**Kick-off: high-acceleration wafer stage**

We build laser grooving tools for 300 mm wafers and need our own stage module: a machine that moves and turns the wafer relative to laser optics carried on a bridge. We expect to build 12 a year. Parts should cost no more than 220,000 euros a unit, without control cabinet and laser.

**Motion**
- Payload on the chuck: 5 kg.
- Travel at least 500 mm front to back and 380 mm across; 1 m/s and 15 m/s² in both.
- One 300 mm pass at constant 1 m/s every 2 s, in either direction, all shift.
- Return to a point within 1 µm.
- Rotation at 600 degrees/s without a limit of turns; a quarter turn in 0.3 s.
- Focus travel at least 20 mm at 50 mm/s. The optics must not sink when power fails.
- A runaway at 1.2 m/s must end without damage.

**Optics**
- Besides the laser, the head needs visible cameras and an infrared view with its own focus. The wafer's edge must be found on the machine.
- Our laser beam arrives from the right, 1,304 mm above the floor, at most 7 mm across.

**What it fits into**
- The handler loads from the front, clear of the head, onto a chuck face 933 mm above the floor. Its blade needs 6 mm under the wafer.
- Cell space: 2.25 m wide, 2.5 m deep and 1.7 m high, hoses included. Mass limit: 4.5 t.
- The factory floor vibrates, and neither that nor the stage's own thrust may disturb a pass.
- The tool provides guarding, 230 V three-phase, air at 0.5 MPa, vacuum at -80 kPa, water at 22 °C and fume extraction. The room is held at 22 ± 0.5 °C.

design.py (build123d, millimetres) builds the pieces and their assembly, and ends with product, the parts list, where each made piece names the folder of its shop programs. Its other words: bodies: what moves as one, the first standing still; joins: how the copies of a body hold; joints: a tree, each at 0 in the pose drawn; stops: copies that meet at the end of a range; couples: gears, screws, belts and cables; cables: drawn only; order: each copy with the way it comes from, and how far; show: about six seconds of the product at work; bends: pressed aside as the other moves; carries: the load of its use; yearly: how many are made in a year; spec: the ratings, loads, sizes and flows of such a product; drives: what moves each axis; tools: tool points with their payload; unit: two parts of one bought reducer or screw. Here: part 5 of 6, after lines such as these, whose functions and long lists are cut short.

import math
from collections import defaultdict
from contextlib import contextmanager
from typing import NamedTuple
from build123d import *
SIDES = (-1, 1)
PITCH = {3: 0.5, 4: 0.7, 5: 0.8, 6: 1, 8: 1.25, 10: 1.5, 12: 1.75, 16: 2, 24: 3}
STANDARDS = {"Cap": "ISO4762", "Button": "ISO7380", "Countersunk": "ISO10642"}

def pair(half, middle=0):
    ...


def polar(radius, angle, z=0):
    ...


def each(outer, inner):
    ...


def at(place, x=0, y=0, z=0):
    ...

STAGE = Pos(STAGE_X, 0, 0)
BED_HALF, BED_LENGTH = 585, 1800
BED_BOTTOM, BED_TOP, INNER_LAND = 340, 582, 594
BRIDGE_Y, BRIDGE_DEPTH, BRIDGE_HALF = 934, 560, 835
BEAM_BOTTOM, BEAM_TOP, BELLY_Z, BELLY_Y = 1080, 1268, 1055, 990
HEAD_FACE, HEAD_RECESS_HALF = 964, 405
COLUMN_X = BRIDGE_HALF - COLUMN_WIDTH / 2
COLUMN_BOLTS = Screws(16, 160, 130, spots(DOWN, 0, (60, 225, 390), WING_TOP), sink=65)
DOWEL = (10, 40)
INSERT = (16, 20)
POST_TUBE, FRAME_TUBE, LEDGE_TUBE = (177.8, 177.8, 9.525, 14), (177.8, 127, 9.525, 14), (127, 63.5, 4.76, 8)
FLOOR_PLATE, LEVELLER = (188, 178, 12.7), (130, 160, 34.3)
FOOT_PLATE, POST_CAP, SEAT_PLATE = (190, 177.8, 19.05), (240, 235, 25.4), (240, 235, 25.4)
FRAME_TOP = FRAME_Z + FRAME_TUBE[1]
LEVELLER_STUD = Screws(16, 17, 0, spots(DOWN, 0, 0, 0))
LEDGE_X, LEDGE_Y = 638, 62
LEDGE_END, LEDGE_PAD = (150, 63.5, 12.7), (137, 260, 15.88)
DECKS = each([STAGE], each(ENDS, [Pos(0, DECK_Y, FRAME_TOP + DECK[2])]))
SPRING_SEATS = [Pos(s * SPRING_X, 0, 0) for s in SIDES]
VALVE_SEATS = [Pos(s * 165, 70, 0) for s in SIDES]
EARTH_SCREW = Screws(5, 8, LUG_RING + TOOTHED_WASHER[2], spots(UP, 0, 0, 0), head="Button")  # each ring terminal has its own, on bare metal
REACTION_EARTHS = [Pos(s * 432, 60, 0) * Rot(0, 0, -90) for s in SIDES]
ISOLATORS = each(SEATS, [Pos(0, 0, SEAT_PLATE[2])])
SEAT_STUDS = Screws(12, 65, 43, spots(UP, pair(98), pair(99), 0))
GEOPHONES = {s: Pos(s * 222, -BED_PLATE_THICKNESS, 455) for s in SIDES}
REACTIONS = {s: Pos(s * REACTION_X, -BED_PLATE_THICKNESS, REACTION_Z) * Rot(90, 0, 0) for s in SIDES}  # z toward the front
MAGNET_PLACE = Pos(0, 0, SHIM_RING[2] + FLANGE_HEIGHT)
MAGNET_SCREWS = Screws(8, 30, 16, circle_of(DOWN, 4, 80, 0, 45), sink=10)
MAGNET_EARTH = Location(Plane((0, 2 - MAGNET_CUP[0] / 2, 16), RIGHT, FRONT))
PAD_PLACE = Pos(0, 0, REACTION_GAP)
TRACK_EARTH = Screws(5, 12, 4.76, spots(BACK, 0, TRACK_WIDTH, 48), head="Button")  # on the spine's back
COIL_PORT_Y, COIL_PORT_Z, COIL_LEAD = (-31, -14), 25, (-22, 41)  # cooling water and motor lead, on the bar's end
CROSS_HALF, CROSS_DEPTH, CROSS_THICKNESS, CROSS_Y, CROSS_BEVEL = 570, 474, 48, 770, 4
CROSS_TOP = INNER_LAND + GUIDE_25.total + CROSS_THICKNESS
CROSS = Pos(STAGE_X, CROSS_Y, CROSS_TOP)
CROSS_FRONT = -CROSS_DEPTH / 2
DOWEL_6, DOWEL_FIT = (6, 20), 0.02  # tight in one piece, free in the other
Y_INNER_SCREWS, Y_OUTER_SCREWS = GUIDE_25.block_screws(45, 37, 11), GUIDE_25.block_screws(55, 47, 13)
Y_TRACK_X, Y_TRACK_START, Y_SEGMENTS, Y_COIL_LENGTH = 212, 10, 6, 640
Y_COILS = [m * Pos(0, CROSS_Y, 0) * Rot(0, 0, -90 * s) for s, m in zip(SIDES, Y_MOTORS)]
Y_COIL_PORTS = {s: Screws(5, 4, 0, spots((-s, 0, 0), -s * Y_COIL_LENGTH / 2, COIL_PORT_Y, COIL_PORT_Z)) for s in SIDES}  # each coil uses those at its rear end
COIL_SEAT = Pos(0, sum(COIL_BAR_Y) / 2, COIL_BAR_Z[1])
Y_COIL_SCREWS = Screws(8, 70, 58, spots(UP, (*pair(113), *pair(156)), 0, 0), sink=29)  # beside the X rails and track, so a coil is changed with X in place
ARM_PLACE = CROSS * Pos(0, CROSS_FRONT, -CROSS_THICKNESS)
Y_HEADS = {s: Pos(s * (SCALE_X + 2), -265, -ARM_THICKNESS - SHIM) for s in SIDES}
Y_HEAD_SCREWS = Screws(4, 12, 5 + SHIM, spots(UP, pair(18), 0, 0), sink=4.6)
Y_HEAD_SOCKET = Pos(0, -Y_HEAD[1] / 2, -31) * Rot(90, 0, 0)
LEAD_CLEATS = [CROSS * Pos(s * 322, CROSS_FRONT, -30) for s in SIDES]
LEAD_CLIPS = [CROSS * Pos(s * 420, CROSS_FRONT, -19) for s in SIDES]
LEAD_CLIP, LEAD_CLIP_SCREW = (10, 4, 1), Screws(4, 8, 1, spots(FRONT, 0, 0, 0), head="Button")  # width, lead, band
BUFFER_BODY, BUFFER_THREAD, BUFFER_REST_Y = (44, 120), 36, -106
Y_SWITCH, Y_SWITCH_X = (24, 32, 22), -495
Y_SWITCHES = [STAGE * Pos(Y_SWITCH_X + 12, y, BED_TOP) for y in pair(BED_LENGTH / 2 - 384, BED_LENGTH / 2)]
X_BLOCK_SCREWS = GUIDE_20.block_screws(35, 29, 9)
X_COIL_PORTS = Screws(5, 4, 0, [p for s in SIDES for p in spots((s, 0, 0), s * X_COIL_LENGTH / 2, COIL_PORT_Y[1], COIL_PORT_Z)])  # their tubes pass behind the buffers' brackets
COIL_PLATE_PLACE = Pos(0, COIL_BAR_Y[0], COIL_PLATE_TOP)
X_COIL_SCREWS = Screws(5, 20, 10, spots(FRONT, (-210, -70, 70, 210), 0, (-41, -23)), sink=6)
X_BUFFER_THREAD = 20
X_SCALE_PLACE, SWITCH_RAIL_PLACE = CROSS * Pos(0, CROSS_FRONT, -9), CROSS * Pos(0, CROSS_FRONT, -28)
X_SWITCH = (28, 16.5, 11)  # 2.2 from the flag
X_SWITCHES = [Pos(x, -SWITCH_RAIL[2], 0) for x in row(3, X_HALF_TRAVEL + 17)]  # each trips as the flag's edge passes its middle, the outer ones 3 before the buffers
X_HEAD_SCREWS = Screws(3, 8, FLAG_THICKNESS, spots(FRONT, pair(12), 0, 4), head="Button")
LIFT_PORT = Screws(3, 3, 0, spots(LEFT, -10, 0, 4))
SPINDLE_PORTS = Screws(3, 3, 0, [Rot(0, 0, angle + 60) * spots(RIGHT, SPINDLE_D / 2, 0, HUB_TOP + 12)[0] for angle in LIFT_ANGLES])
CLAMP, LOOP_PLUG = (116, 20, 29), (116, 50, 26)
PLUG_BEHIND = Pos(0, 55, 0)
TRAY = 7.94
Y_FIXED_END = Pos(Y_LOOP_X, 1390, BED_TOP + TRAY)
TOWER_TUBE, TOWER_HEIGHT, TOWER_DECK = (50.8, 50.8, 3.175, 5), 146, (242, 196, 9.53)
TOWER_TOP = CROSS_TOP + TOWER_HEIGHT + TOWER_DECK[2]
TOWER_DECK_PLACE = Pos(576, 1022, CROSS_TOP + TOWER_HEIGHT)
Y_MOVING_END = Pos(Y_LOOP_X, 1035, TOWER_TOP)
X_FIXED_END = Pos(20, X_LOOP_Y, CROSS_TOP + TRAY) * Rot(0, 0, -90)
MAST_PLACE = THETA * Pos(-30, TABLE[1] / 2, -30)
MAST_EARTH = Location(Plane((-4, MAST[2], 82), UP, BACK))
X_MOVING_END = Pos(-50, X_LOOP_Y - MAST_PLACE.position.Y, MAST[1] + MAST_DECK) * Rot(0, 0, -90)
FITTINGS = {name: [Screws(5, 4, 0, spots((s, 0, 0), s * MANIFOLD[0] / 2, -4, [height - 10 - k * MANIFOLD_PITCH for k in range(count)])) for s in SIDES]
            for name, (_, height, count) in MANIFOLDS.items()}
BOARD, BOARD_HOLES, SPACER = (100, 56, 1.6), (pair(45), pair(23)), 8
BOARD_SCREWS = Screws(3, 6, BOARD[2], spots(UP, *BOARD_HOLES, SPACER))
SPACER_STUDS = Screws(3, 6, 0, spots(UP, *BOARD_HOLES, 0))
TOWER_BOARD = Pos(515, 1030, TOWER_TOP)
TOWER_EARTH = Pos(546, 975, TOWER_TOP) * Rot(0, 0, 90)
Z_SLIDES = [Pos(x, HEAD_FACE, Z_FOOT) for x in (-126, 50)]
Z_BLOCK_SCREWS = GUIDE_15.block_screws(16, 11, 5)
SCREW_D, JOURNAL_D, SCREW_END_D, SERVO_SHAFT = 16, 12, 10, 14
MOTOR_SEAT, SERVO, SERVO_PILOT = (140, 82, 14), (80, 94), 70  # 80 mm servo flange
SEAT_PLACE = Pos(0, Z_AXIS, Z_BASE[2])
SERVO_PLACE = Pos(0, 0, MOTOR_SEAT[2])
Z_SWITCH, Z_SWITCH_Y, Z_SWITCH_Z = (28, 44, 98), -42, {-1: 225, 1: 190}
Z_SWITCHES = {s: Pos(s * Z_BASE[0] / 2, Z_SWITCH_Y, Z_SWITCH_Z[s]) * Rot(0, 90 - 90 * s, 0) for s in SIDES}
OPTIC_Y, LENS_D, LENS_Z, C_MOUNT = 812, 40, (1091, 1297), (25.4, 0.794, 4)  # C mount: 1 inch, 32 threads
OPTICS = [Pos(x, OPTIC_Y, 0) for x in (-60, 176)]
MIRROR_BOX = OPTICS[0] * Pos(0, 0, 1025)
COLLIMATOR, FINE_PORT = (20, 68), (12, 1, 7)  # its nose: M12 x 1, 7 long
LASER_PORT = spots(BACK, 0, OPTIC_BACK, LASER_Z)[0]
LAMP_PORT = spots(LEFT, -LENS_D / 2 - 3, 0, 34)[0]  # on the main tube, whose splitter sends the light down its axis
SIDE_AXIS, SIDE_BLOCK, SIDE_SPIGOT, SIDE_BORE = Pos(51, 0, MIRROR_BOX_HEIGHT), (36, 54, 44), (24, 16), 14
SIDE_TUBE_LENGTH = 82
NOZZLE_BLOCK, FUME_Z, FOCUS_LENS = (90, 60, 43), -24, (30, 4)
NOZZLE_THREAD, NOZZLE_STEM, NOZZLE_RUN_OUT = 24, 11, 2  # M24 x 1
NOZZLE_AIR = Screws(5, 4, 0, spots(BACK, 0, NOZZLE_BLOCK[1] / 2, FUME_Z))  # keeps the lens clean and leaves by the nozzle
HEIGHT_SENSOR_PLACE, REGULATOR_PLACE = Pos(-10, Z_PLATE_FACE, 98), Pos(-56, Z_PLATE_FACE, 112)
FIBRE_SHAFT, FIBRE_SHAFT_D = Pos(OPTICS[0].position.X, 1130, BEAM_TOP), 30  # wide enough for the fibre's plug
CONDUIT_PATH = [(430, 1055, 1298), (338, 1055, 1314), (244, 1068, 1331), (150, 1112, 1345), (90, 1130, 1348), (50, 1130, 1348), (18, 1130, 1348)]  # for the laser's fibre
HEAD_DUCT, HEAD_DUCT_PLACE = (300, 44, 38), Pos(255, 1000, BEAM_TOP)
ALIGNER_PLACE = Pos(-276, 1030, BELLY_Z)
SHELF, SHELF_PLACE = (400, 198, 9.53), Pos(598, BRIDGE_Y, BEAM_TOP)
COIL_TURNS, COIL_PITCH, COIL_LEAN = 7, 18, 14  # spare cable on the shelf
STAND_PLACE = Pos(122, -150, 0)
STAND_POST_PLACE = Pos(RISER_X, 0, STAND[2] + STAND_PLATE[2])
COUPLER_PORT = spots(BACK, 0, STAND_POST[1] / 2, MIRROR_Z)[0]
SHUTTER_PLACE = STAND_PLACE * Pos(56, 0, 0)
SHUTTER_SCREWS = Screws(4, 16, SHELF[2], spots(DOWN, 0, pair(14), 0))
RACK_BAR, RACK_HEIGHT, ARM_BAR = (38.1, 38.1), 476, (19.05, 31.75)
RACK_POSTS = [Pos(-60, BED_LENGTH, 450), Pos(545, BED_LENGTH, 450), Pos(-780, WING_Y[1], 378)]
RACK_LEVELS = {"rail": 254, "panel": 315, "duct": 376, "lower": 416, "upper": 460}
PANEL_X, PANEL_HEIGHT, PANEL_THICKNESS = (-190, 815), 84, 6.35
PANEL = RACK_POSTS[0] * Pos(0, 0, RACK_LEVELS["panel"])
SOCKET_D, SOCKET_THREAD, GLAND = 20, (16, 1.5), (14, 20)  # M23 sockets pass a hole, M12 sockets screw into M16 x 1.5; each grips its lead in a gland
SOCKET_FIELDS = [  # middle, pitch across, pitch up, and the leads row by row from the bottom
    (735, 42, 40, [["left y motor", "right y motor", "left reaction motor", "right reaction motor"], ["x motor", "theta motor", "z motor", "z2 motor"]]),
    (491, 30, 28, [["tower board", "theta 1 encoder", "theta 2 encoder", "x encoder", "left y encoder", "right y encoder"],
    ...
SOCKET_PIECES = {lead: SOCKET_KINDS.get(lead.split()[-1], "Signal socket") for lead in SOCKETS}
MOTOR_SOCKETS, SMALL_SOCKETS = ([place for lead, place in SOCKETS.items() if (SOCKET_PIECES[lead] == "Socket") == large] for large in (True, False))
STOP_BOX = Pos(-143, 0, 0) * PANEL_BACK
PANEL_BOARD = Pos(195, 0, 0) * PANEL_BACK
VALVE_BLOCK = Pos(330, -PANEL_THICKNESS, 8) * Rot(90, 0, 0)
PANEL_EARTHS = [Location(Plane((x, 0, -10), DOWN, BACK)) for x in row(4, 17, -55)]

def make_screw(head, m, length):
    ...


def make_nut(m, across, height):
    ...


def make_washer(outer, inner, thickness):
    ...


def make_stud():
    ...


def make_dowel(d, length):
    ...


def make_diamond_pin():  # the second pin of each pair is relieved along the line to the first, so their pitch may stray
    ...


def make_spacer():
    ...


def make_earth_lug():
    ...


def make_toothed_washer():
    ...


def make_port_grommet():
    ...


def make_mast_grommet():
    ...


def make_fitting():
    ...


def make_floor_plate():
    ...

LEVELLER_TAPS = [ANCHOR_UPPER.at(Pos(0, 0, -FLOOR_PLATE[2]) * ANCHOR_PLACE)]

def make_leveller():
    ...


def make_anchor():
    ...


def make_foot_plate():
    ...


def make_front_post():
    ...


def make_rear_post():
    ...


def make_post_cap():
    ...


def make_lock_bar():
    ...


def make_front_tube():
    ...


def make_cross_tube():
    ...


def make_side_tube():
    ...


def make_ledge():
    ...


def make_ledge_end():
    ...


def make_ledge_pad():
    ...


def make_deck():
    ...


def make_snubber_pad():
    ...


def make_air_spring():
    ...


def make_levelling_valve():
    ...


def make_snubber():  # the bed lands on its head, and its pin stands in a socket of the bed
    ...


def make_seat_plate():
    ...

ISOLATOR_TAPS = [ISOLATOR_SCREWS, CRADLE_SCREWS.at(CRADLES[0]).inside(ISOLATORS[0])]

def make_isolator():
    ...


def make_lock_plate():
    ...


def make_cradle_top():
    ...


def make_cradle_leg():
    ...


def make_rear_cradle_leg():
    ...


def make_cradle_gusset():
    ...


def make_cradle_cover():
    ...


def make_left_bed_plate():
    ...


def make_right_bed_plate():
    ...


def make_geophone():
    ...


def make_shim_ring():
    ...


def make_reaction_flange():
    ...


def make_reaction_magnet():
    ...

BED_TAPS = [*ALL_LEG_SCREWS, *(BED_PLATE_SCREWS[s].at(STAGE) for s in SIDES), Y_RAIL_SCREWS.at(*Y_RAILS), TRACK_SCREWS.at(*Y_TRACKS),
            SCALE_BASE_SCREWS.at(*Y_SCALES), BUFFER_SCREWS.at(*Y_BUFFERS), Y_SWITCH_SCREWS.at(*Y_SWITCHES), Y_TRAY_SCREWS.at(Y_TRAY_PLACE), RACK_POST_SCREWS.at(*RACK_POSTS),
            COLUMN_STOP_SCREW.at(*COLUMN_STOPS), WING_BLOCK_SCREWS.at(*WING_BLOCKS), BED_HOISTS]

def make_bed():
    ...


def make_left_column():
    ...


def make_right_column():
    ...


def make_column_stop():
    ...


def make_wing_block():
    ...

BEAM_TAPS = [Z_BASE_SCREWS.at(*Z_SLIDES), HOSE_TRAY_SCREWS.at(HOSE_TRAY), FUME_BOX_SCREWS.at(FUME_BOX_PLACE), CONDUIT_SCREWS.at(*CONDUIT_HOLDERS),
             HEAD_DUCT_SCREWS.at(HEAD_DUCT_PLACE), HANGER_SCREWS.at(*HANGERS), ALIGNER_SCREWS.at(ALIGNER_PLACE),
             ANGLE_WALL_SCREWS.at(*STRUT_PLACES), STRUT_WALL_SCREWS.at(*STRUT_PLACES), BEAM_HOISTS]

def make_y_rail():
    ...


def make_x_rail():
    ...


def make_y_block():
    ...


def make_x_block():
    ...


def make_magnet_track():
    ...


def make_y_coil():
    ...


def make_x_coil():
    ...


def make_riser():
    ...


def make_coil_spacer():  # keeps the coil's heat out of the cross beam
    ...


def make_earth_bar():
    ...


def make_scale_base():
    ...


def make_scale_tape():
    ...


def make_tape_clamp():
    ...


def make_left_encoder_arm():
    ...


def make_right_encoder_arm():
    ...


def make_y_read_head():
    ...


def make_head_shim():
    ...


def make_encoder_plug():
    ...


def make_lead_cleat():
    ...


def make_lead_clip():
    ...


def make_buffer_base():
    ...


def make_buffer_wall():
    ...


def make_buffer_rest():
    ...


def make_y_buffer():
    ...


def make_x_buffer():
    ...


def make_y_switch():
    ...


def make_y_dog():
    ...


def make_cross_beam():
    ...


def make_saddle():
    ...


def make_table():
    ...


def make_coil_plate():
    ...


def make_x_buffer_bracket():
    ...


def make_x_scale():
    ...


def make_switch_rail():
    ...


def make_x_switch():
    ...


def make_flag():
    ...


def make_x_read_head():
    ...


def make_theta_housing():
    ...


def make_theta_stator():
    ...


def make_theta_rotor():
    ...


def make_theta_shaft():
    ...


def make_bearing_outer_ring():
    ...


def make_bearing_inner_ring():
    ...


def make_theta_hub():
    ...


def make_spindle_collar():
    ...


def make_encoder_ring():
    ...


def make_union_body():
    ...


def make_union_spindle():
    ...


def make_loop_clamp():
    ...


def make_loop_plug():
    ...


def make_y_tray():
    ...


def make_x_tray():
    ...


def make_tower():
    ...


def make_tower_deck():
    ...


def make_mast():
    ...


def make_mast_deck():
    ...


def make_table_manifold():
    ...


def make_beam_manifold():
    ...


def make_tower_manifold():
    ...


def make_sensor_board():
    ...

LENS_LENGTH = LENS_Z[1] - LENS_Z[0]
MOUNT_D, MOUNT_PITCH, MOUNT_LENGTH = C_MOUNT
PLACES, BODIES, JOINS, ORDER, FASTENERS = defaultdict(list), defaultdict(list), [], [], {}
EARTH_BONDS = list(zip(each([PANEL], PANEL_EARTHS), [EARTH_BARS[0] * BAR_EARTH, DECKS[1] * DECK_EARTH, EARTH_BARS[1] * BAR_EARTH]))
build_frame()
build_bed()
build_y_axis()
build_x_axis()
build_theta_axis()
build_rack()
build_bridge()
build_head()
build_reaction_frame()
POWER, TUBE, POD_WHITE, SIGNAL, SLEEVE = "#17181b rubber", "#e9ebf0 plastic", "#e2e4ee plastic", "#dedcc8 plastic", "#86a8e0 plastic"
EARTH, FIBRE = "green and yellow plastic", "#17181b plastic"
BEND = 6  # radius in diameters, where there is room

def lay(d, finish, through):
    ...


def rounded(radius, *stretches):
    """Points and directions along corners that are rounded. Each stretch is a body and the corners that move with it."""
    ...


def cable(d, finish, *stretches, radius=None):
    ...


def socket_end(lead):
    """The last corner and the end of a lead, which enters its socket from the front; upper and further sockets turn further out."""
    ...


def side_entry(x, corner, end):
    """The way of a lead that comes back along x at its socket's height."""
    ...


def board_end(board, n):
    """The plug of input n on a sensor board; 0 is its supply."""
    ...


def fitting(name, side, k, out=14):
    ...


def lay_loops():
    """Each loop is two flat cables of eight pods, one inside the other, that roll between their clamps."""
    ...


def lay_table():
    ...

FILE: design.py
def lay_cross_beam():
    x_plug, y_plug = X_FIXED_END * PLUG_BEHIND, Y_MOVING_END * PLUG_BEHIND
    deck_edge, floor = at(TOWER_DECK_PLACE, -TOWER_DECK[0] / 2).X, CROSS_TOP + TRAY

    def arch(n, out, z=13):
        """From bay n of the tower's plug over the edge of the deck."""
        bay = at(y_plug, -LOOP_PLUG[0] / 2, -19 + 9.5 * n, z)
        return bay, (deck_edge - out, bay.Y, bay.Z)

    onward = [(8, TUBE, 0, 13), (7, TUBE, 1, 13), (4, TUBE, 2, 13), (4, TUBE, 2, 4), (4, TUBE, 3, 4), (4, EARTH, 4, 4)]  # X and theta motors, three read heads, earth
    for n, (d, finish, column, z) in enumerate(onward):
        bay, corner = arch(column, 62 - 5 * n - 4 * (z < 13), z)
        end = at(x_plug, 30 - 9 * n, LOOP_PLUG[1] / 2, 6)
        cable(d, finish, ("y", bay, corner, (corner[0], bay.Y, end.Z), (290, end.Y, end.Z), end))
    for n, coil_place in enumerate(Y_COILS):
        bay, corner = arch(3 + n, 48 + 10 * n)
        end = at(coil_place, (2 * n - 1) * -Y_COIL_LENGTH / 2, *COIL_LEAD)
        lane = (end.Y + 44 + 10 * n, CROSS_TOP - 18 + 10 * n)
        cable(9, POWER, ("y", bay, corner, (corner[0], *lane), (end.X, *lane), (end.X, lane[0], end.Z), end))
    (left_in, left_out), (right_in, right_out) = ([at(port, z=14) for port in Y_COIL_PORTS[side].at(place).spots] for side, place in zip(SIDES, Y_COILS))
    lane = (left_in.Y + 56, CROSS_TOP - 30)
    cable(6, TUBE, ("y", right_in, (right_in.X, lane[0], right_in.Z), (right_in.X, *lane), (left_in.X, *lane), (left_in.X, lane[0], left_in.Z), left_in))  # the water cools both coils in turn
    for n, end in enumerate((left_out, right_out)):
        bay, corner = arch(3 + n, 68 + 8 * n, 22)
        lane = (end.Y + 56, CROSS_TOP - 18 - 12 * n)
        cable(6, TUBE, ("y", bay, corner, (corner[0], *lane), (end.X, *lane), (end.X, lane[0], end.Z), end))
    for k in range(len(FITTINGS["Tower"][0].spots)):  # three go on to the table, two take water to the X coil and back
        right, left, bay = fitting("Tower", 1, k), fitting("Tower", -1, k), at(y_plug, -46 + 8 * k, 0, LOOP_PLUG[2])
        reach, rise = 600 - 7 * k, TOWER_TOP + 84 - 7 * k
        cable(6, TUBE, ("y", right, (reach, right.Y, right.Z), (reach + 4, right.Y + 70, (rise + right.Z) / 2 + 12), (bay.X, bay.Y, rise + 8), bay), radius=48)
        inlet, outlet, turn = fitting("Beam", 1, k), fitting("Beam", -1, k), left - Vector(54 - 5 * k, 0, 0)
        lane = 1060 - 7 * k
        cable(6, TUBE, ("y", left, turn, (turn.X + 4, 992, left.Z - 12), (deck_edge - 14, lane - 6, TOWER_TOP + 6 - 5 * k), (deck_edge - 58 + 4 * k, lane, TOWER_TOP - 52), (deck_edge - 58 + 4 * k, lane, floor + 30),
                        (345 - 9 * k, lane - 8, floor + 30), (338 - 9 * k, inlet.Y, inlet.Z), inlet), radius=48)
        end = at(x_plug, -44 + 8 * k, 0, LOOP_PLUG[2])
        cable(6, TUBE, ("y", outlet, (124 + 7 * k, outlet.Y, outlet.Z), (end.X, end.Y, end.Z + 52 - 6 * k), end), radius=48)
    for n, side in enumerate(SIDES):
        tip, cleat = at(ARM_PLACE * Y_HEADS[side] * Y_HEAD_SOCKET, z=20), at(LEAD_CLEATS[n], 0, -10, -2)
        cable(10, SLEEVE, ("y", tip, tip + Vector(0, -32, 0), (tip.X - side * 8, tip.Y - 32, tip.Z + 66), (tip.X - side * 8, 372, cleat.Z - 8), (cleat.X - side * 70, 478, cleat.Z - 8), cleat), radius=90)
        bay = at(y_plug, -30 + 14 * n, LOOP_PLUG[1] / 2, 10)
        along = [at(CROSS, side * (CROSS_HALF + 4), y, -10) for y in pair(CROSS_DEPTH / 2 + 4)]
        clipped = [at(LEAD_CLIPS[n], side * x, -LEAD_CLIP[1] / 2 - LEAD_CLIP[2], z) for x, z in ((-40, -8), (20, -8), (62, 9))]
        cable(4, SIGNAL, ("y", cleat, *clipped, *along, *([at(CROSS, 470, CROSS_DEPTH / 2 + 4, -10)] if side < 0 else []),
                          (along[1].X if side > 0 else 500, 1060, CROSS_TOP + 40), (bay.X - 40, bay.Y + 36, TOWER_TOP - 50), (bay.X, bay.Y + 36, bay.Z), bay))
    for n, switch in enumerate(each([SWITCH_RAIL_PLACE], X_SWITCHES)):
        start, plug = at(switch, X_SWITCH[0] / 2, -6, -3), board_end(TOWER_BOARD, n + 1)
        z, corner, under = CROSS_TOP - 45 + 3.2 * n, at(CROSS, CROSS_HALF + 3, CROSS_FRONT - 6), at(CROSS, 484, CROSS_FRONT + 6 + 3.2 * n, -CROSS_THICKNESS - 3)
        dive = [(under.X - 70, corner.Y, z), (under.X - 36, corner.Y, under.Z), under, (corner.X, under.Y, under.Z), (corner.X, under.Y + 60, z)]  # clear of the buffer's tip
        cable(3, SIGNAL, ("y", start, start + Vector(14, 0, 0), (start.X + 36, corner.Y, CROSS_TOP - 42), *dive, (corner.X, 912, z), (corner.X, 912, plug.Z + 100),
                          plug + Vector(0, 0, 100), plug))
    plug, bay = board_end(TOWER_BOARD, 0), at(y_plug, -LOOP_PLUG[0] / 2, -10, 20)
    cable(5, POWER, ("y", plug, plug + Vector(0, 0, 44), (plug.X + 30, bay.Y, plug.Z + 44), (plug.X + 60, bay.Y, bay.Z), bay))


def lay_rack():
    plug = Y_FIXED_END * PLUG_BEHIND
    valves, board = PANEL * VALVE_BLOCK, PANEL * PANEL_BOARD
    under_rail = at(RACK_POSTS[0], z=RACK_LEVELS["rail"] - ARM_BAR[1] / 2 - 4).Z
    upper = [("right y motor", 9), ("theta motor", 7), ("left y motor", 9), ("x motor", 8), *((lead, 4) for lead in SOCKET_FIELDS[1][3][0][:0:-1])]
    lower = [("tower board", 5), *((lead, 6) for lead in SOCKET_FIELDS[2][3][0][::-1])]
    for z, leads in ((19, upper), (7, lower)):
        for n, (lead, d) in enumerate(leads):
            bay, (corner, end) = at(plug, 44 - 11 * n, LOOP_PLUG[1] / 2, z), socket_end(lead)
            water = SOCKET_PIECES[lead] == "Water coupling"
            dip = 18 * water
            across = [] if corner.X > bay.X - 60 else [(bay.X - 30, corner.Y - dip, corner.Z - dip)] + [(corner.X + 60, corner.Y - dip, corner.Z - dip)] * water
            cable(d, TUBE if water else POWER, ("base", bay, (bay.X, corner.Y - 90, bay.Z), *across, corner, end), radius=60)
    for n in range(3):
        bay, outlet = at(plug, -11 - 11 * n, LOOP_PLUG[1] / 2, 7), at(valves, 40 - 20 * n, 6, 34)
        cable(6, TUBE, ("base", bay, bay + Vector(0, 150, 0), (bay.X - 60, 1660, 700 - 8 * n), (outlet.X, 1670, 700), (outlet.X, 1680, outlet.Z), outlet))
    for n, (lead, start, rise) in enumerate((("rack board", board_end(board, 0), 40), ("drive stop", at(PANEL * STOP_BOX, 0, 31, 25), 0)), 1):
        corner, end = socket_end(lead)
        low, out = under_rail - 6 * n, start + Vector(0, rise, 0)
        cable(5, POWER, ("base", start, *([out] if rise else []), (out.X, out.Y, low), (out.X, corner.Y, low), (corner.X, corner.Y, low), corner, end))
    start, (corner, end) = at(valves, 52, 0, 10), socket_end("valves")
    cable(5, POWER, ("base", start, start + Vector(18, 0, 0), (start.X + 18, corner.Y, start.Z), corner, end))
    start, end = board_end(board, 3), at(valves, -52, 0, 10)
    cable(4, POWER, ("base", start, start + Vector(0, 30, 0), (start.X, start.Y + 30, under_rail), (start.X, end.Y - 20, under_rail), (start.X, end.Y - 20, end.Z), end + Vector(-30, 0, 0), end))
    for n, switch in enumerate(Y_SWITCHES):
        start, end, x = at(switch, 0, Y_SWITCH[1] / 2, 6), board_end(board, n + 1), -BED_HALF + 3 - n
        cable(3, POWER, ("base", start, start + Vector(0, 14, 0), (x, start.Y + 50, BED_TOP + 2), (x, BED_LENGTH - 40, BED_TOP + 2), (x + 20, BED_LENGTH + 48 + 4 * n, BED_TOP + 2),
                         (end.X, BED_LENGTH + 48 + 4 * n, BED_TOP + 2), (end.X, BED_LENGTH + 48 + 4 * n, end.Z), end))


def lay_earth():
    """The granite insulates, so the frame and the bar of each Y track have a lead of their own to the panel, each magnet cup one to the frame, and the moving links one through the loops."""
    for star, lug in EARTH_BONDS:
        start, out, end = at(lug, 17, 0, 3), at(lug, 47, 0, 3), at(star, 17, 0, 3)
        way = [(out.X, BED_LENGTH - 40, out.Z), (end.X, BED_LENGTH - 40, out.Z), (end.X, end.Y, out.Z)] if start.Z > BED_TOP else [out, (out.X, out.Y, BED_BOTTOM), (end.X, end.Y, BED_TOP)]
        cable(4, EARTH, ("base", start, *way, end))
    for side, lug in zip(SIDES, each(DECKS[:1], REACTION_EARTHS)):
        cup = STAGE * REACTIONS[side] * MAGNET_PLACE * MAGNET_EARTH
        start, out, end = at(cup, 17, 0, 3), at(cup, 40, 0, 3), at(lug, 17, 0, 3)
        cable(4, EARTH, ("base", start, out, (out.X, out.Y, end.Z + 40), at(lug, 90, 0, 3), end))
    bay, end = at(Y_FIXED_END * PLUG_BEHIND, -44, LOOP_PLUG[1] / 2, 10), at(PANEL * PANEL_EARTHS[-1], 17, 0, 3)
    cable(4, EARTH, ("base", bay, (bay.X, BED_LENGTH - 50, bay.Z), (end.X, BED_LENGTH - 50, bay.Z), (end.X, end.Y, bay.Z), end))
    start, bay = at(TOWER_EARTH, 17, 0, 3), at(Y_MOVING_END * PLUG_BEHIND, -LOOP_PLUG[0] / 2, -12, 3)
    cable(4, EARTH, ("y", start, (start.X, bay.Y, start.Z), bay))
    start, bay = at(MAST_PLACE * MAST_EARTH, 17, 0, 3), at(MAST_PLACE * X_MOVING_END * PLUG_BEHIND, 40, -9)
    cable(4, EARTH, ("x", start, start + Vector(0, 0, 10), bay - Vector(0, 0, 14), bay))


def lay_isolation():
    valves, behind = PANEL * VALVE_BLOCK, BED_LENGTH + 72

    def ledge(side, n, y):
        """Lane n along a ledge, from y to the rear."""
        x, z = side * (LEDGE_X - 6 + 8 * (n % 5)), FRAME_TOP + LEDGE_TUBE[1] + LEDGE_PAD[2] + 6 + 10 * (n // 5)
        return [(x, y, z), (x, behind + 10 * n, z)]

    def up_to(corner, end, n):
        """Across behind the bed where the lane ends far off, up, and under the rack to its front."""
        y, z = behind + 10 * n, BED_TOP + 20 + 9 * n
        return [*([(end.X, y, FRAME_TOP + 110)] if side * end.X < LEDGE_X - 150 else []), (end.X, y, z), (end.X, corner.Y, z), corner, end]

    def to_socket(lead, n):
        return up_to(*socket_end(lead), n)

    def to_valves(m, n):
        return up_to(*(at(valves, -44 + 13 * m, -8, out) for out in (74, 34)), n)

    for k, isolator in enumerate(ISOLATORS):
        side, front = int(math.copysign(1, isolator.position.X)), k < 2
        for m, (d, finish) in enumerate(((7, POWER), (6, TUBE))):
            n = m + 2 * (not front)
            port, lane = isolator.position + Vector(-side * 116, (15 + 35 * m) * (1 if front else -1), 135), ledge(side, n, 0)[0]
            route = [port, (lane[0], port.Y, port.Z), *ledge(side, n, port.Y)]
            cable(d, finish, ("base", *route, *(to_valves(k, n) if m else to_socket(f"isolator {k + 1}", n))))
    for hand, side in zip(("left", "right"), SIDES):
        start = at(STAGE * GEOPHONES[side], side * 41, -30, -10)
        under = (start.X + side * 24, start.Y, BED_BOTTOM - 8)
        cable(4, POWER, ("base", start, start + Vector(side * 24, 0, 0), under, (ledge(side, 5, 0)[0][0], start.Y, under[2]), *ledge(side, 5, 30), *to_socket(f"{hand} geophone", 5)))
        start = at(STAGE * REACTIONS[side] * PAD_PLACE, 0, -85, -5)
        lane = ledge(side, 6, 20)
        cable(9, POWER, ("base", start, (start.X, start.Y, BED_BOTTOM - 24), (start.X, -80, BED_BOTTOM - 24), (lane[0][0], -60, lane[0][2] + 10), *lane, *to_socket(f"{hand} reaction motor", 6)))
    springs = each(DECKS, SPRING_SEATS)
    for k, valve in enumerate(each(DECKS, VALVE_SEATS)[:3]):
        side, inward = int(math.copysign(1, valve.position.X)), 1 if k < 2 else -1
        port, n = valve.position + Vector(0, inward * 19, 66), 4 if k < 2 else 7
        lane = ledge(side, n, port.Y + inward * 160)
        cable(6, TUBE, ("base", port, (port.X, lane[0][1], port.Z), *lane, *to_valves(4 + k, n)))
        for m, spring in enumerate([springs[k]] if k < 2 else springs[2:]):
            start, end = valve.position + Vector(0, inward * 19, 50 - 16 * m), spring.position + Vector(0, inward * 81, 50 - 16 * m)
            cable(6, TUBE, ("base", start, start + Vector(0, inward * 40, 0), (end.X, start.Y + inward * 40, end.Z), end))

def lay_head():
    duct_start, duct_end = (at(HEAD_DUCT_PLACE, x) for x in pair(HEAD_DUCT[0] / 2 + 12))
    servos = [at(slide * SEAT_PLACE * SERVO_PLACE, 0, -SERVO[0] / 2 - 10, 68) for slide in Z_SLIDES]
    over, behind = 1498, HEAD_FACE + 26
    camera, side_camera = at(OPTICS[0], 0, -12, LENS_Z[1] + 88), at(MIRROR_BOX * SIDE_AXIS, 9, 14, SIDE_BLOCK[2] + SIDE_TUBE_LENGTH + 86)
    sensor, air = at(Z_SLIDES[0] * HEIGHT_SENSOR_PLACE, 0, -22, 87.5), at(Z_SLIDES[0] * REGULATOR_PLACE, 0, -11, 48)
    review, spot = at(OPTICS[1], -62, 0, LENS_Z[1] + 150), at(OPTICS[1], 48, -3, LENS_Z[1] + 68)
    lamp = at(OPTICS[0] * Pos(0, 0, LENS_Z[0]) * LAMP_PORT, z=18) + Vector(0, -8, 0)
    switches = [at(slide * Z_SWITCHES[side], Z_SWITCH[0] / 2, -15) + Vector(0, 0, Z_SWITCH[2] / 2) for slide, side in zip(Z_SLIDES, SIDES)]
    leads = [  # diameter, socket, the way to the top of the beam
        (9, "z motor", ("base", servos[0], servos[0] + Vector(0, -34, 0), (-50, 842, 1425), (-28, 905, 1425), (-28, behind, 1425))),
        (9, "z2 motor", ("base", servos[1], servos[1] + Vector(0, -30, 0), (-8, 842, 1412), (-8, behind, 1412))),
        (7, "main camera", ("z", camera, camera + Vector(0, 0, 80), (-104, 850, over + 4)), ("base", (-104, behind, over))),
        (6, "camera supply", ("z", camera + Vector(-12, 0, 0), camera + Vector(-12, 0, 70), (-128, 846, over + 2)), ("base", (-128, behind, over))),
        (6, "side camera", ("z", side_camera, side_camera + Vector(0, 0, 96), (-46, 818, 1420), (-84, 850, over + 6)), ("base", (-84, behind, over + 2))),
        (7, "height sensor", ("z", sensor, sensor + Vector(0, 0, 84), (-200, 836, 1412), (-190, 850, over + 4)), ("base", (-172, behind, over + 4))),
        (6, None, ("z", air, air + Vector(0, 0, 120), (-210, 848, 1400)), ("base", (-210, 880, 1450), (-210, behind, 1450))),
        (7, "review camera", ("z2", review, review - Vector(24, 0, 0), (88, 850, 1410)), ("base", (102, 884, 1410), (102, behind, 1410))),
        (4, "review lamp", ("z2", spot, spot + Vector(0, 70, 0)), ("base", (spot.X, 950, 1380), (70, 978, 1380))),
        (3, "z switches", ("base", switches[0], switches[0] + Vector(0, 0, 20), (switches[0].X, behind - 10, 1364))),
        (3, "z2 switches", ("base", switches[1], switches[1] + Vector(0, 0, 20), (switches[1].X, 972, 1364), (50, 972, 1340))),
        (4, "main lamp", ("z", lamp, lamp + Vector(0, -14, 0), (-110, 792, 1240), (-112, 810, 1440), (-116, 850, over + 4)), ("base", (-116, behind, over))),
    ]
    spare = {0: (126, 0), 1: (124, 180), 2: (113, 90), 5: (112, 270)}  # the spare length lies coiled on the shelf: radius, start
    for n, (d, lead, *stretches) in enumerate(leads):
        y, z = duct_start.Y - 14 + 9.4 * (n % 4), BEAM_TOP + 8 + 9.4 * (n // 4)
        lane = (COLUMN_X - 26 + 9.5 * (n % 6), BRIDGE_Y + BRIDGE_DEPTH + 46 + 10 * (n // 6))
        way_in = ("base", (Vector(stretches[-1][-1]).X, y, z), (duct_end.X, y, z))
        if lead is None:
            end = at(PANEL * VALVE_BLOCK, -20, 6, 34)
            corner = end - Vector(0, 58, 0)
        else:
            corner, end = socket_end(lead)
        drop = [(lane[0], 1380, BEAM_TOP + 6 + 10 * (n // 6)), (*lane, BEAM_TOP + 6 + 10 * (n // 6)), (*lane, corner.Z), *side_entry(lane[0], corner, end)]
        if n in spare:
            radius, start = spare[n]
            centre, coil_points = Vector(556, 912, BEAM_TOP + 5), []
            for wound in range(30, 360 * COIL_TURNS - 89, 60):
                c, s, _ = polar(1, 90 - wound)
                lean = COIL_LEAN * wound / 360 / COIL_TURNS * (-c) + 3 * math.sin(math.radians(0.4 * wound + 50 * n)) ** 2
                coil_points.append(("base", centre + Vector(radius * c, radius * s, COIL_PITCH * (wound + start) / 360 + lean), Vector(s, -c, 0)))
            last = coil_points[-1][1]
            lay(d, POWER, [*rounded(BEND * d, *stretches, ("base", way_in[1], (duct_end.X - 20, y, z))), *coil_points,
                           *rounded(BEND * d, ("base", last + Vector(0, 60, -6), (last.X, 1160, BEAM_TOP + 10), *drop))])
        else:
            cable(d, POWER, *stretches, way_in, ("base", (duct_end.X + 70, 1040 + 4 * n, z), *drop))
    shutter, aligner = at(SHELF_PLACE * SHUTTER_PLACE, 0, 25, 30), at(ALIGNER_PLACE, -20, 32, -20)
    rear, (corner, end) = BRIDGE_Y + BRIDGE_DEPTH, socket_end("shutter")
    cable(4, POWER, ("base", shutter, shutter + Vector(0, 50, 0), (COLUMN_X + 44, 1000, BEAM_TOP + 3), (COLUMN_X + 44, rear + 46, BEAM_TOP + 3), (COLUMN_X + 44, rear + 46, corner.Z),
                     *side_entry(COLUMN_X + 44, corner, end)))
    corner, end = socket_end("edge camera")
    cable(5, POWER, ("base", aligner, aligner + Vector(0, 50, 0), (aligner.X, 1200, BELLY_Z - 4), (aligner.X, rear + 24, BELLY_Z - 4), (aligner.X + 60, rear + 24, BEAM_BOTTOM + 30),
                     (COLUMN_X - 40, rear + 16, BEAM_BOTTOM + 30), (COLUMN_X - 40, rear + 30, corner.Z), *side_entry(COLUMN_X - 40, corner, end)))
    outlet, port = at(Z_SLIDES[0] * REGULATOR_PLACE, 0, -11, -46), at(MIRROR_BOX * NOZZLE_AIR.spots[0], z=14)
    cable(6, POWER, ("z", outlet, (outlet.X, outlet.Y, port.Z + 44), (outlet.X + 34, port.Y + 34, port.Z), (port.X, port.Y + 34, port.Z), port))
    source, head = (at(port, z=COLLIMATOR[1]) for port in (SHELF_PLACE * STAND_PLACE * STAND_POST_PLACE * COUPLER_PORT, MIRROR_BOX * LASER_PORT))
    shaft, sag = FIBRE_SHAFT.position, head.Z - 60  # the armoured fibre hangs in a bow under the beam, which takes up the stroke
    cable(6, FIBRE, ("base", source, (source.X, 1070, source.Z), (540, CONDUIT_PATH[0][1], CONDUIT_PATH[0][2] - 14), *CONDUIT_PATH[1:-2], (shaft.X, shaft.Y, CONDUIT_PATH[-1][2]), (shaft.X, shaft.Y, sag)),
          ("z", (head.X, head.Y + 110, sag), head + Vector(0, 40, 0), head), radius=60)


lay_loops()
lay_table()
lay_cross_beam()
lay_rack()
lay_earth()
lay_isolation()
lay_head()

# ================================================================ Materials, finishes and what is bought
STEEL, STRONG_STEEL, STAINLESS = "mild steel S235", "structural steel S355", "stainless steel 304"
ALUMINIUM, SHEET_ALUMINIUM, COPPER, LAMINATE = "aluminium 6061-T6", "aluminium 5052-H32", "copper", "phenolic laminate"
CREAM, YELLOW, BLACK, NICKEL, BRIGHT = "#e2e4cc paint", "#e8b820 paint", "#232429 anodised aluminium", "nickel plated steel", "stainless steel"
DARK, WHITE, GREY, GRANITE = "#1d1e22 plastic", "#e6e7ea plastic", "#b4b6b8 plastic", "#3c3e45 plastic"
MADE = {
    (STEEL, CREAM): ["Foot plate", "Front post", "Rear post", "Post cap", "Lock bar", "Front tube", "Cross tube", "Side tube", "Ledge", "Ledge end", "Ledge pad", "Deck",
                     "Snubber pad", "Sub leg", "Sub shoe", "Sub sill", "Sub lower beam", "Sub upper beam", "Sub end", "Reaction pad", "Lug", "Lug rib", "Tie plate", "Tongue"],
    (STEEL, YELLOW): ["Anchor"],
    (STEEL, NICKEL): ["Floor plate", "Seat plate", "Left bed plate", "Right bed plate", "Reaction flange", "Nut plate", "Buffer base", "Buffer wall", "Buffer rest",
                      "X buffer bracket", "Y dog", "Z dog", "Theta shaft", "Column stop", "Wing block"],
    (STRONG_STEEL, NICKEL): ["Cradle top", "Cradle leg", "Rear cradle leg", "Cradle gusset"],
    (STAINLESS, BRIGHT): ["Lock plate", "Cradle cover", "Foot", "Tape clamp", "Flag", "Switch rail", "Filter cover", "Nozzle", "Hanger", "Shelf angle", "Shelf strut",
                          "Head shim", "Chuck shim", "Fume pipe"],
    (ALUMINIUM, CREAM): ["Cross beam", "Table", "Rack rail"],
    (ALUMINIUM, "aluminium"): ["Theta housing", "Theta hub", "Spindle collar", "Chuck carrier", "Table manifold", "Beam manifold", "Tower manifold", "Cheek", "Loop clamp", "Nut block", "Motor seat"],
    (ALUMINIUM, BLACK): ["Shim ring", "Riser", "Scale base", "Left encoder arm", "Right encoder arm", "Saddle", "Coil plate", "Guard", "Guard post", "Guard foot",
                         "Chuck", "Y tray", "X tray", "Tower", "Tower deck", "Mast", "Mast deck", "Z base", "Z stop", "Main plate", "Side plate", "Lens seat", "Lens cap",
                         "Mirror box", "Side block", "Nozzle block", "Tray bar", "Shelf", "Mirror stand", "Stand plate", "Mirror post", "Rack post", "Lower arm", "Upper arm", "Side arm", "Panel"],
    (SHEET_ALUMINIUM, BLACK): ["Lead cleat", "Motor hood", "Grid plate", "Hose tray"],
    (COPPER, "#c9cbcd steel"): ["Earth bar"],
    (LAMINATE, "#4a3424 plastic"): ["Coil spacer"],
    ("FR4", "green plastic"): ["Sensor board"],
}


def thread(spot, d, pitch, start, end, male=False):
    ends = [[round(v, 3) for v in (spot * Pos(0, 0, z)).position] for z in (start, end)]
    return {"male": male, "d": d, "pitch": pitch, "from": ends[0], "to": ends[1]}


def tapped(*sets):
    return [thread(spot, screws.m, PITCH[screws.m], 0, -screws.thread) for screws in sets for spot in screws.spots]


def nose(z):
    return thread(Pos(), MOUNT_D, MOUNT_PITCH, z, z + MOUNT_LENGTH, True)


def socket(z):
    return thread(Pos(), MOUNT_D, MOUNT_PITCH, z, z + MOUNT_LENGTH + 2)


def port_thread(port, male=False):
    return thread(port, *FINE_PORT[:2], 0, -FINE_PORT[2] - (0 if male else 2), male)


def bought(name, finish, grams, threads=(), material="steel", **more):
    return {"bought": name, "finish": finish, "material": material, "grams": grams, **({"threads": list(threads)} if threads else {}), **more}


PLANNED = {"Post cap": {"threads": [thread(spot, SEAT_STUDS.m, PITCH[SEAT_STUDS.m], POST_CAP[2], 0) for spot in SEAT_STUDS.spots]},
           "Nozzle": {"threads": [thread(Pos(), NOZZLE_THREAD, 1, NOZZLE_RUN_OUT, NOZZLE_STEM, True)]},
           "Nozzle block": {"threads": [thread(Pos(0, 0, -NOZZLE_BLOCK[2]), NOZZLE_THREAD, 1, NOZZLE_RUN_OUT + 1, NOZZLE_STEM + 2)]},
           "Mirror box": {"threads": [port_thread(LASER_PORT)]}, "Mirror post": {"threads": [port_thread(COUPLER_PORT)]},
           "Panel": {"threads": [thread(place, *SOCKET_THREAD, 0, -PANEL_THICKNESS) for place in SMALL_SOCKETS]}}
GUIDE_NAME = "linear ball guide size {}, rail with preloaded and sealed ball blocks"
STONE = "precision black granite {}, lapped to grade 00, with bonded inserts"
TORQUE_MOTOR = "frameless torque motor 160 x 40, 230 V, 12 N m rated, 36 N m peak, 7 A peak, with thermistor"
SERVO_NAME = "AC servo motor 80 mm, 230 V 400 W, 1.27 N m rated, 3.8 N m peak, with 24 V brake and absolute encoder"
BALL_SCREW, BEARING_UNIT = "ground ball screw 16 x 5 with preloaded flange nut", "fixed bearing unit BK12, paired angular contact bearings with lock nut"
RING_BEARING, UNION = "crossed roller bearing RU124, 80 x 165 x 22, sealed", "rotary union, two passages for vacuum and air, on ball bearings"
PIN_CYLINDER, VOICE_COIL = "pin air cylinder 10 x 8, spring return, flange mount, with 0.1 mm inlet throttle", "voice coil reaction actuator, 230 V, 500 N rated, 1900 N peak"
BOUGHT = {
    "Bed": bought(STONE.format("bed"), GRANITE, 1668000, tapped(*BED_TAPS), "granite"),
    "Left column": bought(STONE.format("left column"), GRANITE, 94000, tapped(COLUMN_BOLTS), "granite"),
    "Right column": bought(STONE.format("right column"), GRANITE, 94000, tapped(COLUMN_BOLTS), "granite"),
    "Bridge beam": bought(STONE.format("beam"), GRANITE, 525000, tapped(*BEAM_TAPS), "granite"),
    "Insert": bought("bonded insert M8, 16 x 20", BRIGHT, 25, [thread(Pos(), 8, PITCH[8], 0, 4 - INSERT[1])], STAINLESS),
    "Leveller": bought("wedge leveller 60 kN, bolt-on, M16", "#8c8e92 steel", 5000,
                       [*tapped(*LEVELLER_TAPS), thread(Pos(), LEVELLER_STUD.m, PITCH[LEVELLER_STUD.m], LEVELLER[2], LEVELLER[2] + LEVELLER_STUD.length, True)]),
    "Air spring": bought("air spring mount 8 kN at 0.5 MPa", "#141416 paint", 9000),
    "Levelling valve": bought("pneumatic levelling valve with feeler", "aluminium", 300, material="aluminium"),
    "Snubber": bought("all-direction travel stop for floating beds, 30 kN, adjustable height", "#27484e paint", 2700),
    "Isolator": bought("active vibration isolator 7 kN, pneumatic with linear motors, 24 V", "#aeacaa paint", 26000, tapped(*ISOLATOR_TAPS)),
    "Geophone": bought("vibration sensor, three axes", DARK, 600, material="aluminium"),
    "Reaction magnet": bought(VOICE_COIL + ", magnet cup", NICKEL, 6700, tapped(MAGNET_SCREWS, EARTH_SCREW.at(MAGNET_EARTH))),
    "Reaction coil": bought(VOICE_COIL + ", coil", DARK, 1600, material="copper"),
    "Y rail": bought(GUIDE_NAME.format(25), "blackened steel", 3100),
    "Y block": bought(GUIDE_NAME.format(25), "blackened steel", 410, tapped(Y_INNER_SCREWS)),
    "X rail": bought(GUIDE_NAME.format(20), "blackened steel", 1800),
    "X block": bought(GUIDE_NAME.format(20), "#6d6f73 steel", 260, tapped(X_BLOCK_SCREWS)),
    "Z rail": bought(GUIDE_NAME.format(15), "steel", 275),
    "Z block": bought(GUIDE_NAME.format(15), "steel", 150, tapped(Z_BLOCK_SCREWS)),
    "Magnet track": bought("ironless linear motor, U-channel magnet track 264 mm, pole pitch 44", "#a8a29b steel", 17300, tapped(TRACK_EARTH)),
    "Y coil": bought("ironless linear motor, water-cooled coil 640 mm, 230 V, 500 N rated, 2000 N peak, 16 A peak, with thermistor", DARK, 7000,
                     tapped(Y_COIL_SCREWS.at(COIL_SEAT), *Y_COIL_PORTS.values()), "copper"),
    "X coil": bought("ironless linear motor, water-cooled coil 440 mm, 230 V, 330 N rated, 1320 N peak, 11 A peak, with thermistor", DARK, 4800,
                     tapped(X_COIL_SCREWS.at(COIL_PLATE_PLACE), X_COIL_PORTS), "copper"),
    "Scale tape": bought("optical encoder tape scale, 20 um period, 750 mm", "#eeeeee steel", 33, material=STAINLESS),
    "Y read head": bought("optical linear encoder read head, 5 V, in housing", DARK, 220, [*tapped(Y_HEAD_SCREWS), thread(Y_HEAD_SOCKET, 12, 1, 0, -8)], "aluminium"),
    "Encoder plug": bought("keyed M12 plug, 12 poles", "chrome", 20, [thread(Pos(), 12, 1, 0, -7, True)], "brass"),
    "X scale": bought("optical encoder scale in spar, 20 um period, 584 mm", "#9a9caa steel", 320, material="aluminium"),
    "X read head": bought("optical linear encoder read head, 5 V", DARK, 40, tapped(X_HEAD_SCREWS), "aluminium"),
    "Y buffer": bought("hydraulic shock absorber M36 x 1.5, 50 mm stroke, 330 J", NICKEL, 1300, [thread(Pos(), BUFFER_THREAD, 1.5, 0, 62, True)]),
    "X buffer": bought("hydraulic shock absorber M20 x 1.5, 19 mm stroke, 73 J", NICKEL, 200, [thread(Pos(), X_BUFFER_THREAD, 1.5, -12, 88, True)]),
    "Buffer nut M36": bought("thin lock nut M36 x 1.5", NICKEL, 65, [thread(Pos(), BUFFER_THREAD, 1.5, 0, 10)]),
    "Buffer nut M20": {"bought": "ISO4035 M20x1.5"},
    "Y limit switch": bought("inductive proximity sensor 24 V, block, 5 mm range", DARK, 35, material="PBT"),
    "X limit switch": bought("inductive proximity sensor 24 V, flat, 5 mm range", "#8e9094 plastic", 10, material="PBT"),
    "Z limit switch": bought("twin inductive proximity sensor 24 V in rail, 4 mm range on steel", "aluminium", 150, material="aluminium"),
    "Theta stator": bought(TORQUE_MOTOR, "copper", 2900),
    "Theta rotor": bought(TORQUE_MOTOR, NICKEL, 1300),
    "Bearing outer ring": bought(RING_BEARING, "steel", 1700),
    "Bearing inner ring": bought(RING_BEARING, "steel", 900),
    "Encoder ring": bought("optical encoder ring 200 mm, 20 um period", BRIGHT, 370, material=STAINLESS),
    "Theta read head": bought("optical ring encoder read head, 5 V", DARK, 35, material="aluminium"),
    "Union body": bought(UNION, "aluminium", 170, material="aluminium"),
    "Union spindle": bought(UNION, BRIGHT, 270, tapped(SPINDLE_PORTS), STAINLESS),
    "Vacuum seal": {"bought": "ORING 10x2.5"},
    "Porous disc": bought("porous ceramic vacuum plate 210 x 6", "#6c6c78 plastic", 480, material="ceramic"),
    "Porous ring": bought("porous ceramic vacuum ring 298 x 210 x 6", "#74747f plastic", 540, material="ceramic"),
    "Lift cylinder": bought(PIN_CYLINDER, NICKEL, 28, tapped(LIFT_PORT), "brass"),
    "Lift pin": bought(PIN_CYLINDER, BRIGHT, 4, material=STAINLESS),
    "Lift cup": bought("wafer pad 8 mm", "black rubber", 0.1, material="silicone"),
    "Loop plug": bought("keyed modular connector for flat cable, 18 bays: 600 V 25 A, shielded signal, air and drip-free water", "#55575c plastic", 180, material="aluminium"),
    "Tube fitting": bought("push-in fitting M5 for 6 mm tube", WHITE, 4, [thread(Pos(), 5, PITCH[5], 0, -4, True)], "brass"),
    "Tube barb": bought("barbed fitting M3 for 3 mm tube", "brass", 0.6, [thread(Pos(), 3, PITCH[3], 0, -3, True)], "brass"),
    "Spacer": bought("hexagon spacer M3 x 8, male and female", "brass", 1.5,
                     [thread(Pos(), 3, PITCH[3], 0, -SPACER_STUDS.length, True), thread(Pos(), 3, PITCH[3], SPACER, SPACER - BOARD_SCREWS.thread)], "brass"),
    "Ball screw": bought(BALL_SCREW, "steel", 200, [thread(Pos(), JOURNAL_D, 1, 22, 38, True)]),
    "Ball nut": bought(BALL_SCREW, "steel", 190),
    "Support housing": bought(BEARING_UNIT, "blackened steel", 330),
    "Support bearing": bought(BEARING_UNIT, "steel", 80, [thread(Pos(), JOURNAL_D, 1, 25, 35)]),
    "Coupling": bought("disc coupling 34 x 40 with clamp hubs, bores 10 and 14", "aluminium", 85, material="aluminium"),
    "Bumper": bought("self-adhesive polyurethane bumper 17 x 10 x 3, 90 Shore A", "#c8871e rubber", 0.6, material="TPU"),
    "Servo case": bought(SERVO_NAME, "#1f2024 paint", 1900, material="aluminium"),
    "Servo rotor": bought(SERVO_NAME, "steel", 500),
    "Main tube": bought("video microscope tube, visible light, with coaxial light port, C mount", BLACK, 480, [nose(LENS_LENGTH), socket(0), port_thread(LAMP_PORT)], "aluminium"),
    "Head lamp": bought("LED spot 24 V 3 W, M12 x 1 nose", "aluminium", 20, [port_thread(Pos(), True)], "aluminium"),
    "Review tube": bought("video microscope tube, infrared, C mount", BLACK, 480, [nose(LENS_LENGTH), socket(0)], "aluminium"),
    "Tube adapter": bought("relay lens, C mount", BLACK, 70, [nose(0)], "aluminium"),
    "Objective": bought("objective 2x, working distance 135 mm, C mount", "chrome", 120, [nose(0)], "brass"),
    "Main camera": bought("industrial camera 25 MP, C mount, 24 V 8 W", WHITE, 520, [socket(0)], "aluminium"),
    "Camera plug": bought("keyed camera plug with hood", DARK, 45, material="ABS"),
    "Side lens": bought("telecentric lens, C mount, plain 24 mm nose", BLACK, 110, [nose(SIDE_TUBE_LENGTH)], "aluminium"),
    "Side camera": bought("industrial camera 5 MP, C mount, 24 V 4 W", WHITE, 220, [socket(0)], "aluminium"),
    "Illuminator": bought("coaxial illuminator, C mount", BLACK, 850, [socket(0), nose(86)], "aluminium"),
    "Fibre plug": bought("LED spot 24 V 3 W with plug", "#2a6fd6 plastic", 40, material="ABS"),
    "Review camera": bought("infrared camera, C mount, 24 V 12 W", BLACK, 900, [socket(0)], "aluminium"),
    "Mirror cartridge": bought("beam splitter and fold mirror cartridge 18 mm, flanged", BLACK, 45, material="aluminium"),
    "Dichroic": bought("dichroic mirror cartridge 14 mm, flanged, turns the laser and passes visible light", BLACK, 18, material="aluminium"),
    "Fold mirror": bought("fold mirror cartridge 14 mm, flanged", BLACK, 16, material="aluminium"),
    "Collimator": bought("fibre collimator and coupler 20 mm, M12 x 1 nose, with centring screws", BLACK, 60, [port_thread(Pos(), True)], "aluminium"),
    "Focus lens": bought("focusing lens 30 mm, f 90, fused silica", "clear", 6, material="glass"),
    "Steering mirror": bought("half-inch mirror at 45 degrees, in a cell with tip and tilt screws", BLACK, 30, material="aluminium"),
    "Height sensor": bought("laser height sensor, 24 V, range 140 +- 25 mm", BLACK, 620, material="aluminium"),
    "Regulator": bought("air regulator with filter for the nozzle", "aluminium", 80, material="aluminium"),
    "Aligner": bought("wafer edge camera with lamp, 24 V", DARK, 700, material="aluminium"),
    "Micrometer": bought("micrometer head 13 mm in bracket", "chrome", 110),
    "Shutter": bought("laser safety shutter, 10 mm aperture, 24 V, shuts by its spring", "aluminium", 260, tapped(SHUTTER_SCREWS), "aluminium"),
    "Fume hose": bought("corrugated suction hose 25 mm", "#34353c rubber", 130, material="TPE"),
    "Main hose": bought("corrugated suction hose 42 mm", "#8b8d9b rubber", 2300, material="TPE"),
    "Hose clip": bought("worm-drive hose clip 40 to 60, band 12 x 0.8", BRIGHT, 28, material=STAINLESS, flexible=True),
    "Hose cap": bought("dust cap for 54 mm hose", "#d5d6da plastic", 60, material="TPE"),
    "Conduit": bought("corrugated cable conduit 30 mm", "#4a4b55 rubber", 80, material="TPE"),
    "Spare conduit": bought("corrugated cable conduit 30 mm", "#4a4b55 rubber", 60, material="TPE"),
    "Conduit holder": bought("conduit clip 30 mm on stand", DARK, 60, material="PA6"),
    "Fume box": bought("suction collector, two lip-sealed 1 inch inlets, 42 mm outlet", DARK, 450, material="PP"),
    "Head duct": bought("slotted wiring duct 44 x 38", "#c9cac6 plastic", 90, material="PVC"),
    "Rack duct": bought("slotted wiring duct 34 x 32", "#7e8086 plastic", 170, material="PVC"),
    "Socket": bought("M23 motor socket, 600 V 28 A, 4 power and 8 signal contacts, coded insert, with cable gland", NICKEL, 60, material="brass"),
    **{piece: bought(name + ", M16 x 1.5 body", NICKEL, 22, [thread(Pos(), *SOCKET_THREAD, 0, -8, True)], "brass") for piece, name in (
        ("Encoder socket", "M12 socket, 12 poles, shielded, with cable gland"), ("Data socket", "M12 socket, X-coded, 10 Gbit/s with power, with cable gland"),
        ("Signal socket", "M12 socket, 8 poles, 30 V 2 A, with cable gland"), ("Stop socket", "M12 socket, B-coded, 5 poles, with cable gland"),
        ("Water coupling", "drip-free quick coupling for 6 mm tube"))},
    "Stop button": bought("emergency stop button, two channels, in box", "#c8281e plastic", 160, material="PC"),
    "Valve block": bought("solenoid valve block 24 V, five stations, with vacuum and pressure switches and two 8 mm inlets", "aluminium", 300, material="aluminium"),
    "Earth lug": bought("ring terminal M5 for 4 to 6 mm2, tinned", "#c9cbcd steel", 2, material="copper"),
    "Toothed washer": bought("toothed lock washer DIN 6797 A 5.3", "zinc steel", 0.3),
    "Lead clip": bought("P-clip for a 4 mm lead", GREY, 1, material="PA6"),
    "Port grommet": bought("rubber grommet for a 13.5 hole and 7 mm cable", "black rubber", 2, material="rubber"),
    "Mast grommet": bought("rubber edge grommet 88 x 36", "black rubber", 10, material="rubber"),
    "Stud": {"bought": f"ROD M{SEAT_STUDS.m}x{SEAT_STUDS.length}"},
    "Washer": {"bought": "ISO7089 M12"},
    "Wide washer": bought("hardened clamping washer DIN 6340, 8.4 x 23 x 4", "blackened steel", 11),
    "Nut M12": {"bought": "ISO4032 M12"},
    "Foot nut": {"bought": "ISO4035 M24"},
    "Dowel 10": {"bought": "ISO2338 10x40"},
    "Dowel 6": {"bought": "ISO2338 6x20"},
    "Diamond pin": bought("diamond locating pin 6 m6 x 20, hardened", "steel", 3.5),
    **{piece: {"bought": f"{STANDARDS[head]} M{m}x{length}", "finish": BRIGHT} for piece, (head, m, length) in FASTENERS.items()},
}


def copies(piece, shape=None):
    shape = shape or make_screw(*FASTENERS[piece])
    return [place * shape for place in PLACES[piece]]


if __name__ == "__main__":
    assembly = Compound(children=[
        *copies("Foot plate", make_foot_plate()),  # Foot plate
        *copies("Front post", make_front_post()),  # Front post
        *copies("Rear post", make_rear_post()),  # Rear post
        *copies("Front tube", make_front_tube()),  # Front tube
        *copies("Cross tube", make_cross_tube()),  # Cross tube
        *copies("Side tube", make_side_tube()),  # Side tube
        *copies("Ledge", make_ledge()),  # Ledge
        *copies("Ledge end", make_ledge_end()),  # Ledge end
        *copies("Ledge pad", make_ledge_pad()),  # Ledge pad
        *copies("Deck", make_deck()),  # Deck
        *copies("Snubber pad", make_snubber_pad()),  # Snubber pad
        *copies("Post cap", make_post_cap()),  # Post cap
        *copies("Lock bar", make_lock_bar()),  # Lock bar
        *copies("Leveller", make_leveller()),  # Leveller
        *copies("Anchor", make_anchor()),  # Anchor
        *copies("Floor plate", make_floor_plate()),  # Floor plate
        *copies("Air spring", make_air_spring()),  # Air spring
        *copies("Levelling valve", make_levelling_valve()),  # Levelling valve
        *copies("Snubber", make_snubber()),  # Snubber
        *copies("Stud", make_stud()),  # Stud
        *copies("Isolator", make_isolator()),  # Isolator
        *copies("Seat plate", make_seat_plate()),  # Seat plate
        *copies("Washer", make_washer(24, 13, 2.5)),  # Washer
        *copies("Nut M12", make_nut(12, 18, 10.8)),  # Nut M12
        *copies("Lock plate", make_lock_plate()),  # Lock plate
        *copies("Bed", make_bed()),  # Bed
        *copies("Cradle leg", make_cradle_leg()),  # Cradle leg
        *copies("Cradle top", make_cradle_top()),  # Cradle top
        *copies("Cradle gusset", make_cradle_gusset()),  # Cradle gusset
        *copies("Rear cradle leg", make_rear_cradle_leg()),  # Rear cradle leg
        *copies("Wing block", make_wing_block()),  # Wing block
        *copies("Column stop", make_column_stop()),  # Column stop
        *copies("Left column", make_left_column()),  # Left column
        *copies("Dowel 10", make_dowel(*DOWEL)),  # Dowel 10
        *copies("Right column", make_right_column()),  # Right column
        *copies("Left bed plate", make_left_bed_plate()),  # Left bed plate
        *copies("Geophone", make_geophone()),  # Geophone
        *copies("Shim ring", make_shim_ring()),  # Shim ring
        *copies("Reaction flange", make_reaction_flange()),  # Reaction flange
        *copies("Reaction magnet", make_reaction_magnet()),  # Reaction magnet
        *copies("Right bed plate", make_right_bed_plate()),  # Right bed plate
        *copies("Cradle cover", make_cradle_cover()),  # Cradle cover
        *copies("Y rail", make_y_rail()),  # Y rail
        *copies("Y block", make_y_block()),  # Y block
        *copies("Magnet track", make_magnet_track()),  # Magnet track
        *copies("Earth bar", make_earth_bar()),  # Earth bar
        *copies("Scale base", make_scale_base()),  # Scale base
        *copies("Scale tape", make_scale_tape()),  # Scale tape
        *copies("Tape clamp", make_tape_clamp()),  # Tape clamp
        *copies("Y coil", make_y_coil()),  # Y coil
        *copies("Coil spacer", make_coil_spacer()),  # Coil spacer
        *copies("Riser", make_riser()),  # Riser
        *copies("Y limit switch", make_y_switch()),  # Y limit switch
        *copies("Y tray", make_y_tray()),  # Y tray
        *copies("Loop plug", make_loop_plug()),  # Loop plug
        *copies("Loop clamp", make_loop_clamp()),  # Loop clamp
        *copies("Cross beam", make_cross_beam()),  # Cross beam
        *copies("Left encoder arm", make_left_encoder_arm()),  # Left encoder arm
        *copies("Y read head", make_y_read_head()),  # Y read head
        *copies("Head shim", make_head_shim()),  # Head shim
        *copies("Encoder plug", make_encoder_plug()),  # Encoder plug
        *copies("Right encoder arm", make_right_encoder_arm()),  # Right encoder arm
        *copies("Y dog", make_y_dog()),  # Y dog
        *copies("Lead cleat", make_lead_cleat()),  # Lead cleat
        *copies("Lead clip", make_lead_clip()),  # Lead clip
        *copies("X scale", make_x_scale()),  # X scale
        *copies("Switch rail", make_switch_rail()),  # Switch rail
        *copies("X limit switch", make_x_switch()),  # X limit switch
        *copies("Buffer base", make_buffer_base()),  # Buffer base
        *copies("Buffer wall", make_buffer_wall()),  # Buffer wall
        *copies("Buffer rest", make_buffer_rest()),  # Buffer rest
        *copies("Y buffer", make_y_buffer()),  # Y buffer
        *copies("Buffer nut M36", make_nut(BUFFER_THREAD, 46, 10)),  # Buffer nut M36
        *copies("X rail", make_x_rail()),  # X rail
        *copies("X block", make_x_block()),  # X block
        *copies("X coil", make_x_coil()),  # X coil
        *copies("Coil plate", make_coil_plate()),  # Coil plate
        *copies("Saddle", make_saddle()),  # Saddle
        *copies("Dowel 6", make_dowel(*DOWEL_6)),  # Dowel 6
        *copies("Diamond pin", make_diamond_pin()),  # Diamond pin
        *copies("Flag", make_flag()),  # Flag
        *copies("X read head", make_x_read_head()),  # X read head
        *copies("X buffer bracket", make_x_buffer_bracket()),  # X buffer bracket
        *copies("X buffer", make_x_buffer()),  # X buffer
        *copies("Buffer nut M20", make_nut(X_BUFFER_THREAD, 30, 10)),  # Buffer nut M20
        *copies("X tray", make_x_tray()),  # X tray
        *copies("Beam manifold", make_beam_manifold()),  # Beam manifold
        *copies("Tube fitting", make_fitting()),  # Tube fitting
        *copies("Tower", make_tower()),  # Tower
        *copies("Tower deck", make_tower_deck()),  # Tower deck
        *copies("Tower manifold", make_tower_manifold()),  # Tower manifold
        *copies("Earth lug", make_earth_lug()),  # Earth lug
        *copies("Toothed washer", make_toothed_washer()),  # Toothed washer
        *copies("Spacer", make_spacer()),  # Spacer
        *copies("Sensor board", make_sensor_board()),  # Sensor board
        *copies("Table", make_table()),  # Table
        *copies("Table manifold", make_table_manifold()),  # Table manifold
        *copies("Mast", make_mast()),  # Mast
        *copies("Mast grommet", make_mast_grommet()),  # Mast grommet
        *copies("Mast deck", make_mast_deck()),  # Mast deck
        *copies("Union body", make_union_body()),  # Union body
        *copies("Union spindle", make_union_spindle()),  # Union spindle
        *copies("Theta housing", make_theta_housing()),  # Theta housing
        *copies("Theta stator", make_theta_stator()),  # Theta stator
        *copies("Port grommet", make_port_grommet()),  # Port grommet
        *copies("Theta shaft", make_theta_shaft()),  # Theta shaft
        *copies("Theta rotor", make_theta_rotor()),  # Theta rotor
        *copies("Bearing outer ring", make_bearing_outer_ring()),  # Bearing outer ring
        *copies("Bearing inner ring", make_bearing_inner_ring()),  # Bearing inner ring
        *copies("Theta hub", make_theta_hub()),  # Theta hub
        *copies("Encoder ring", make_encoder_ring()),  # Encoder ring
        *copies("Spindle collar", make_spindle_collar()),  # Spindle collar
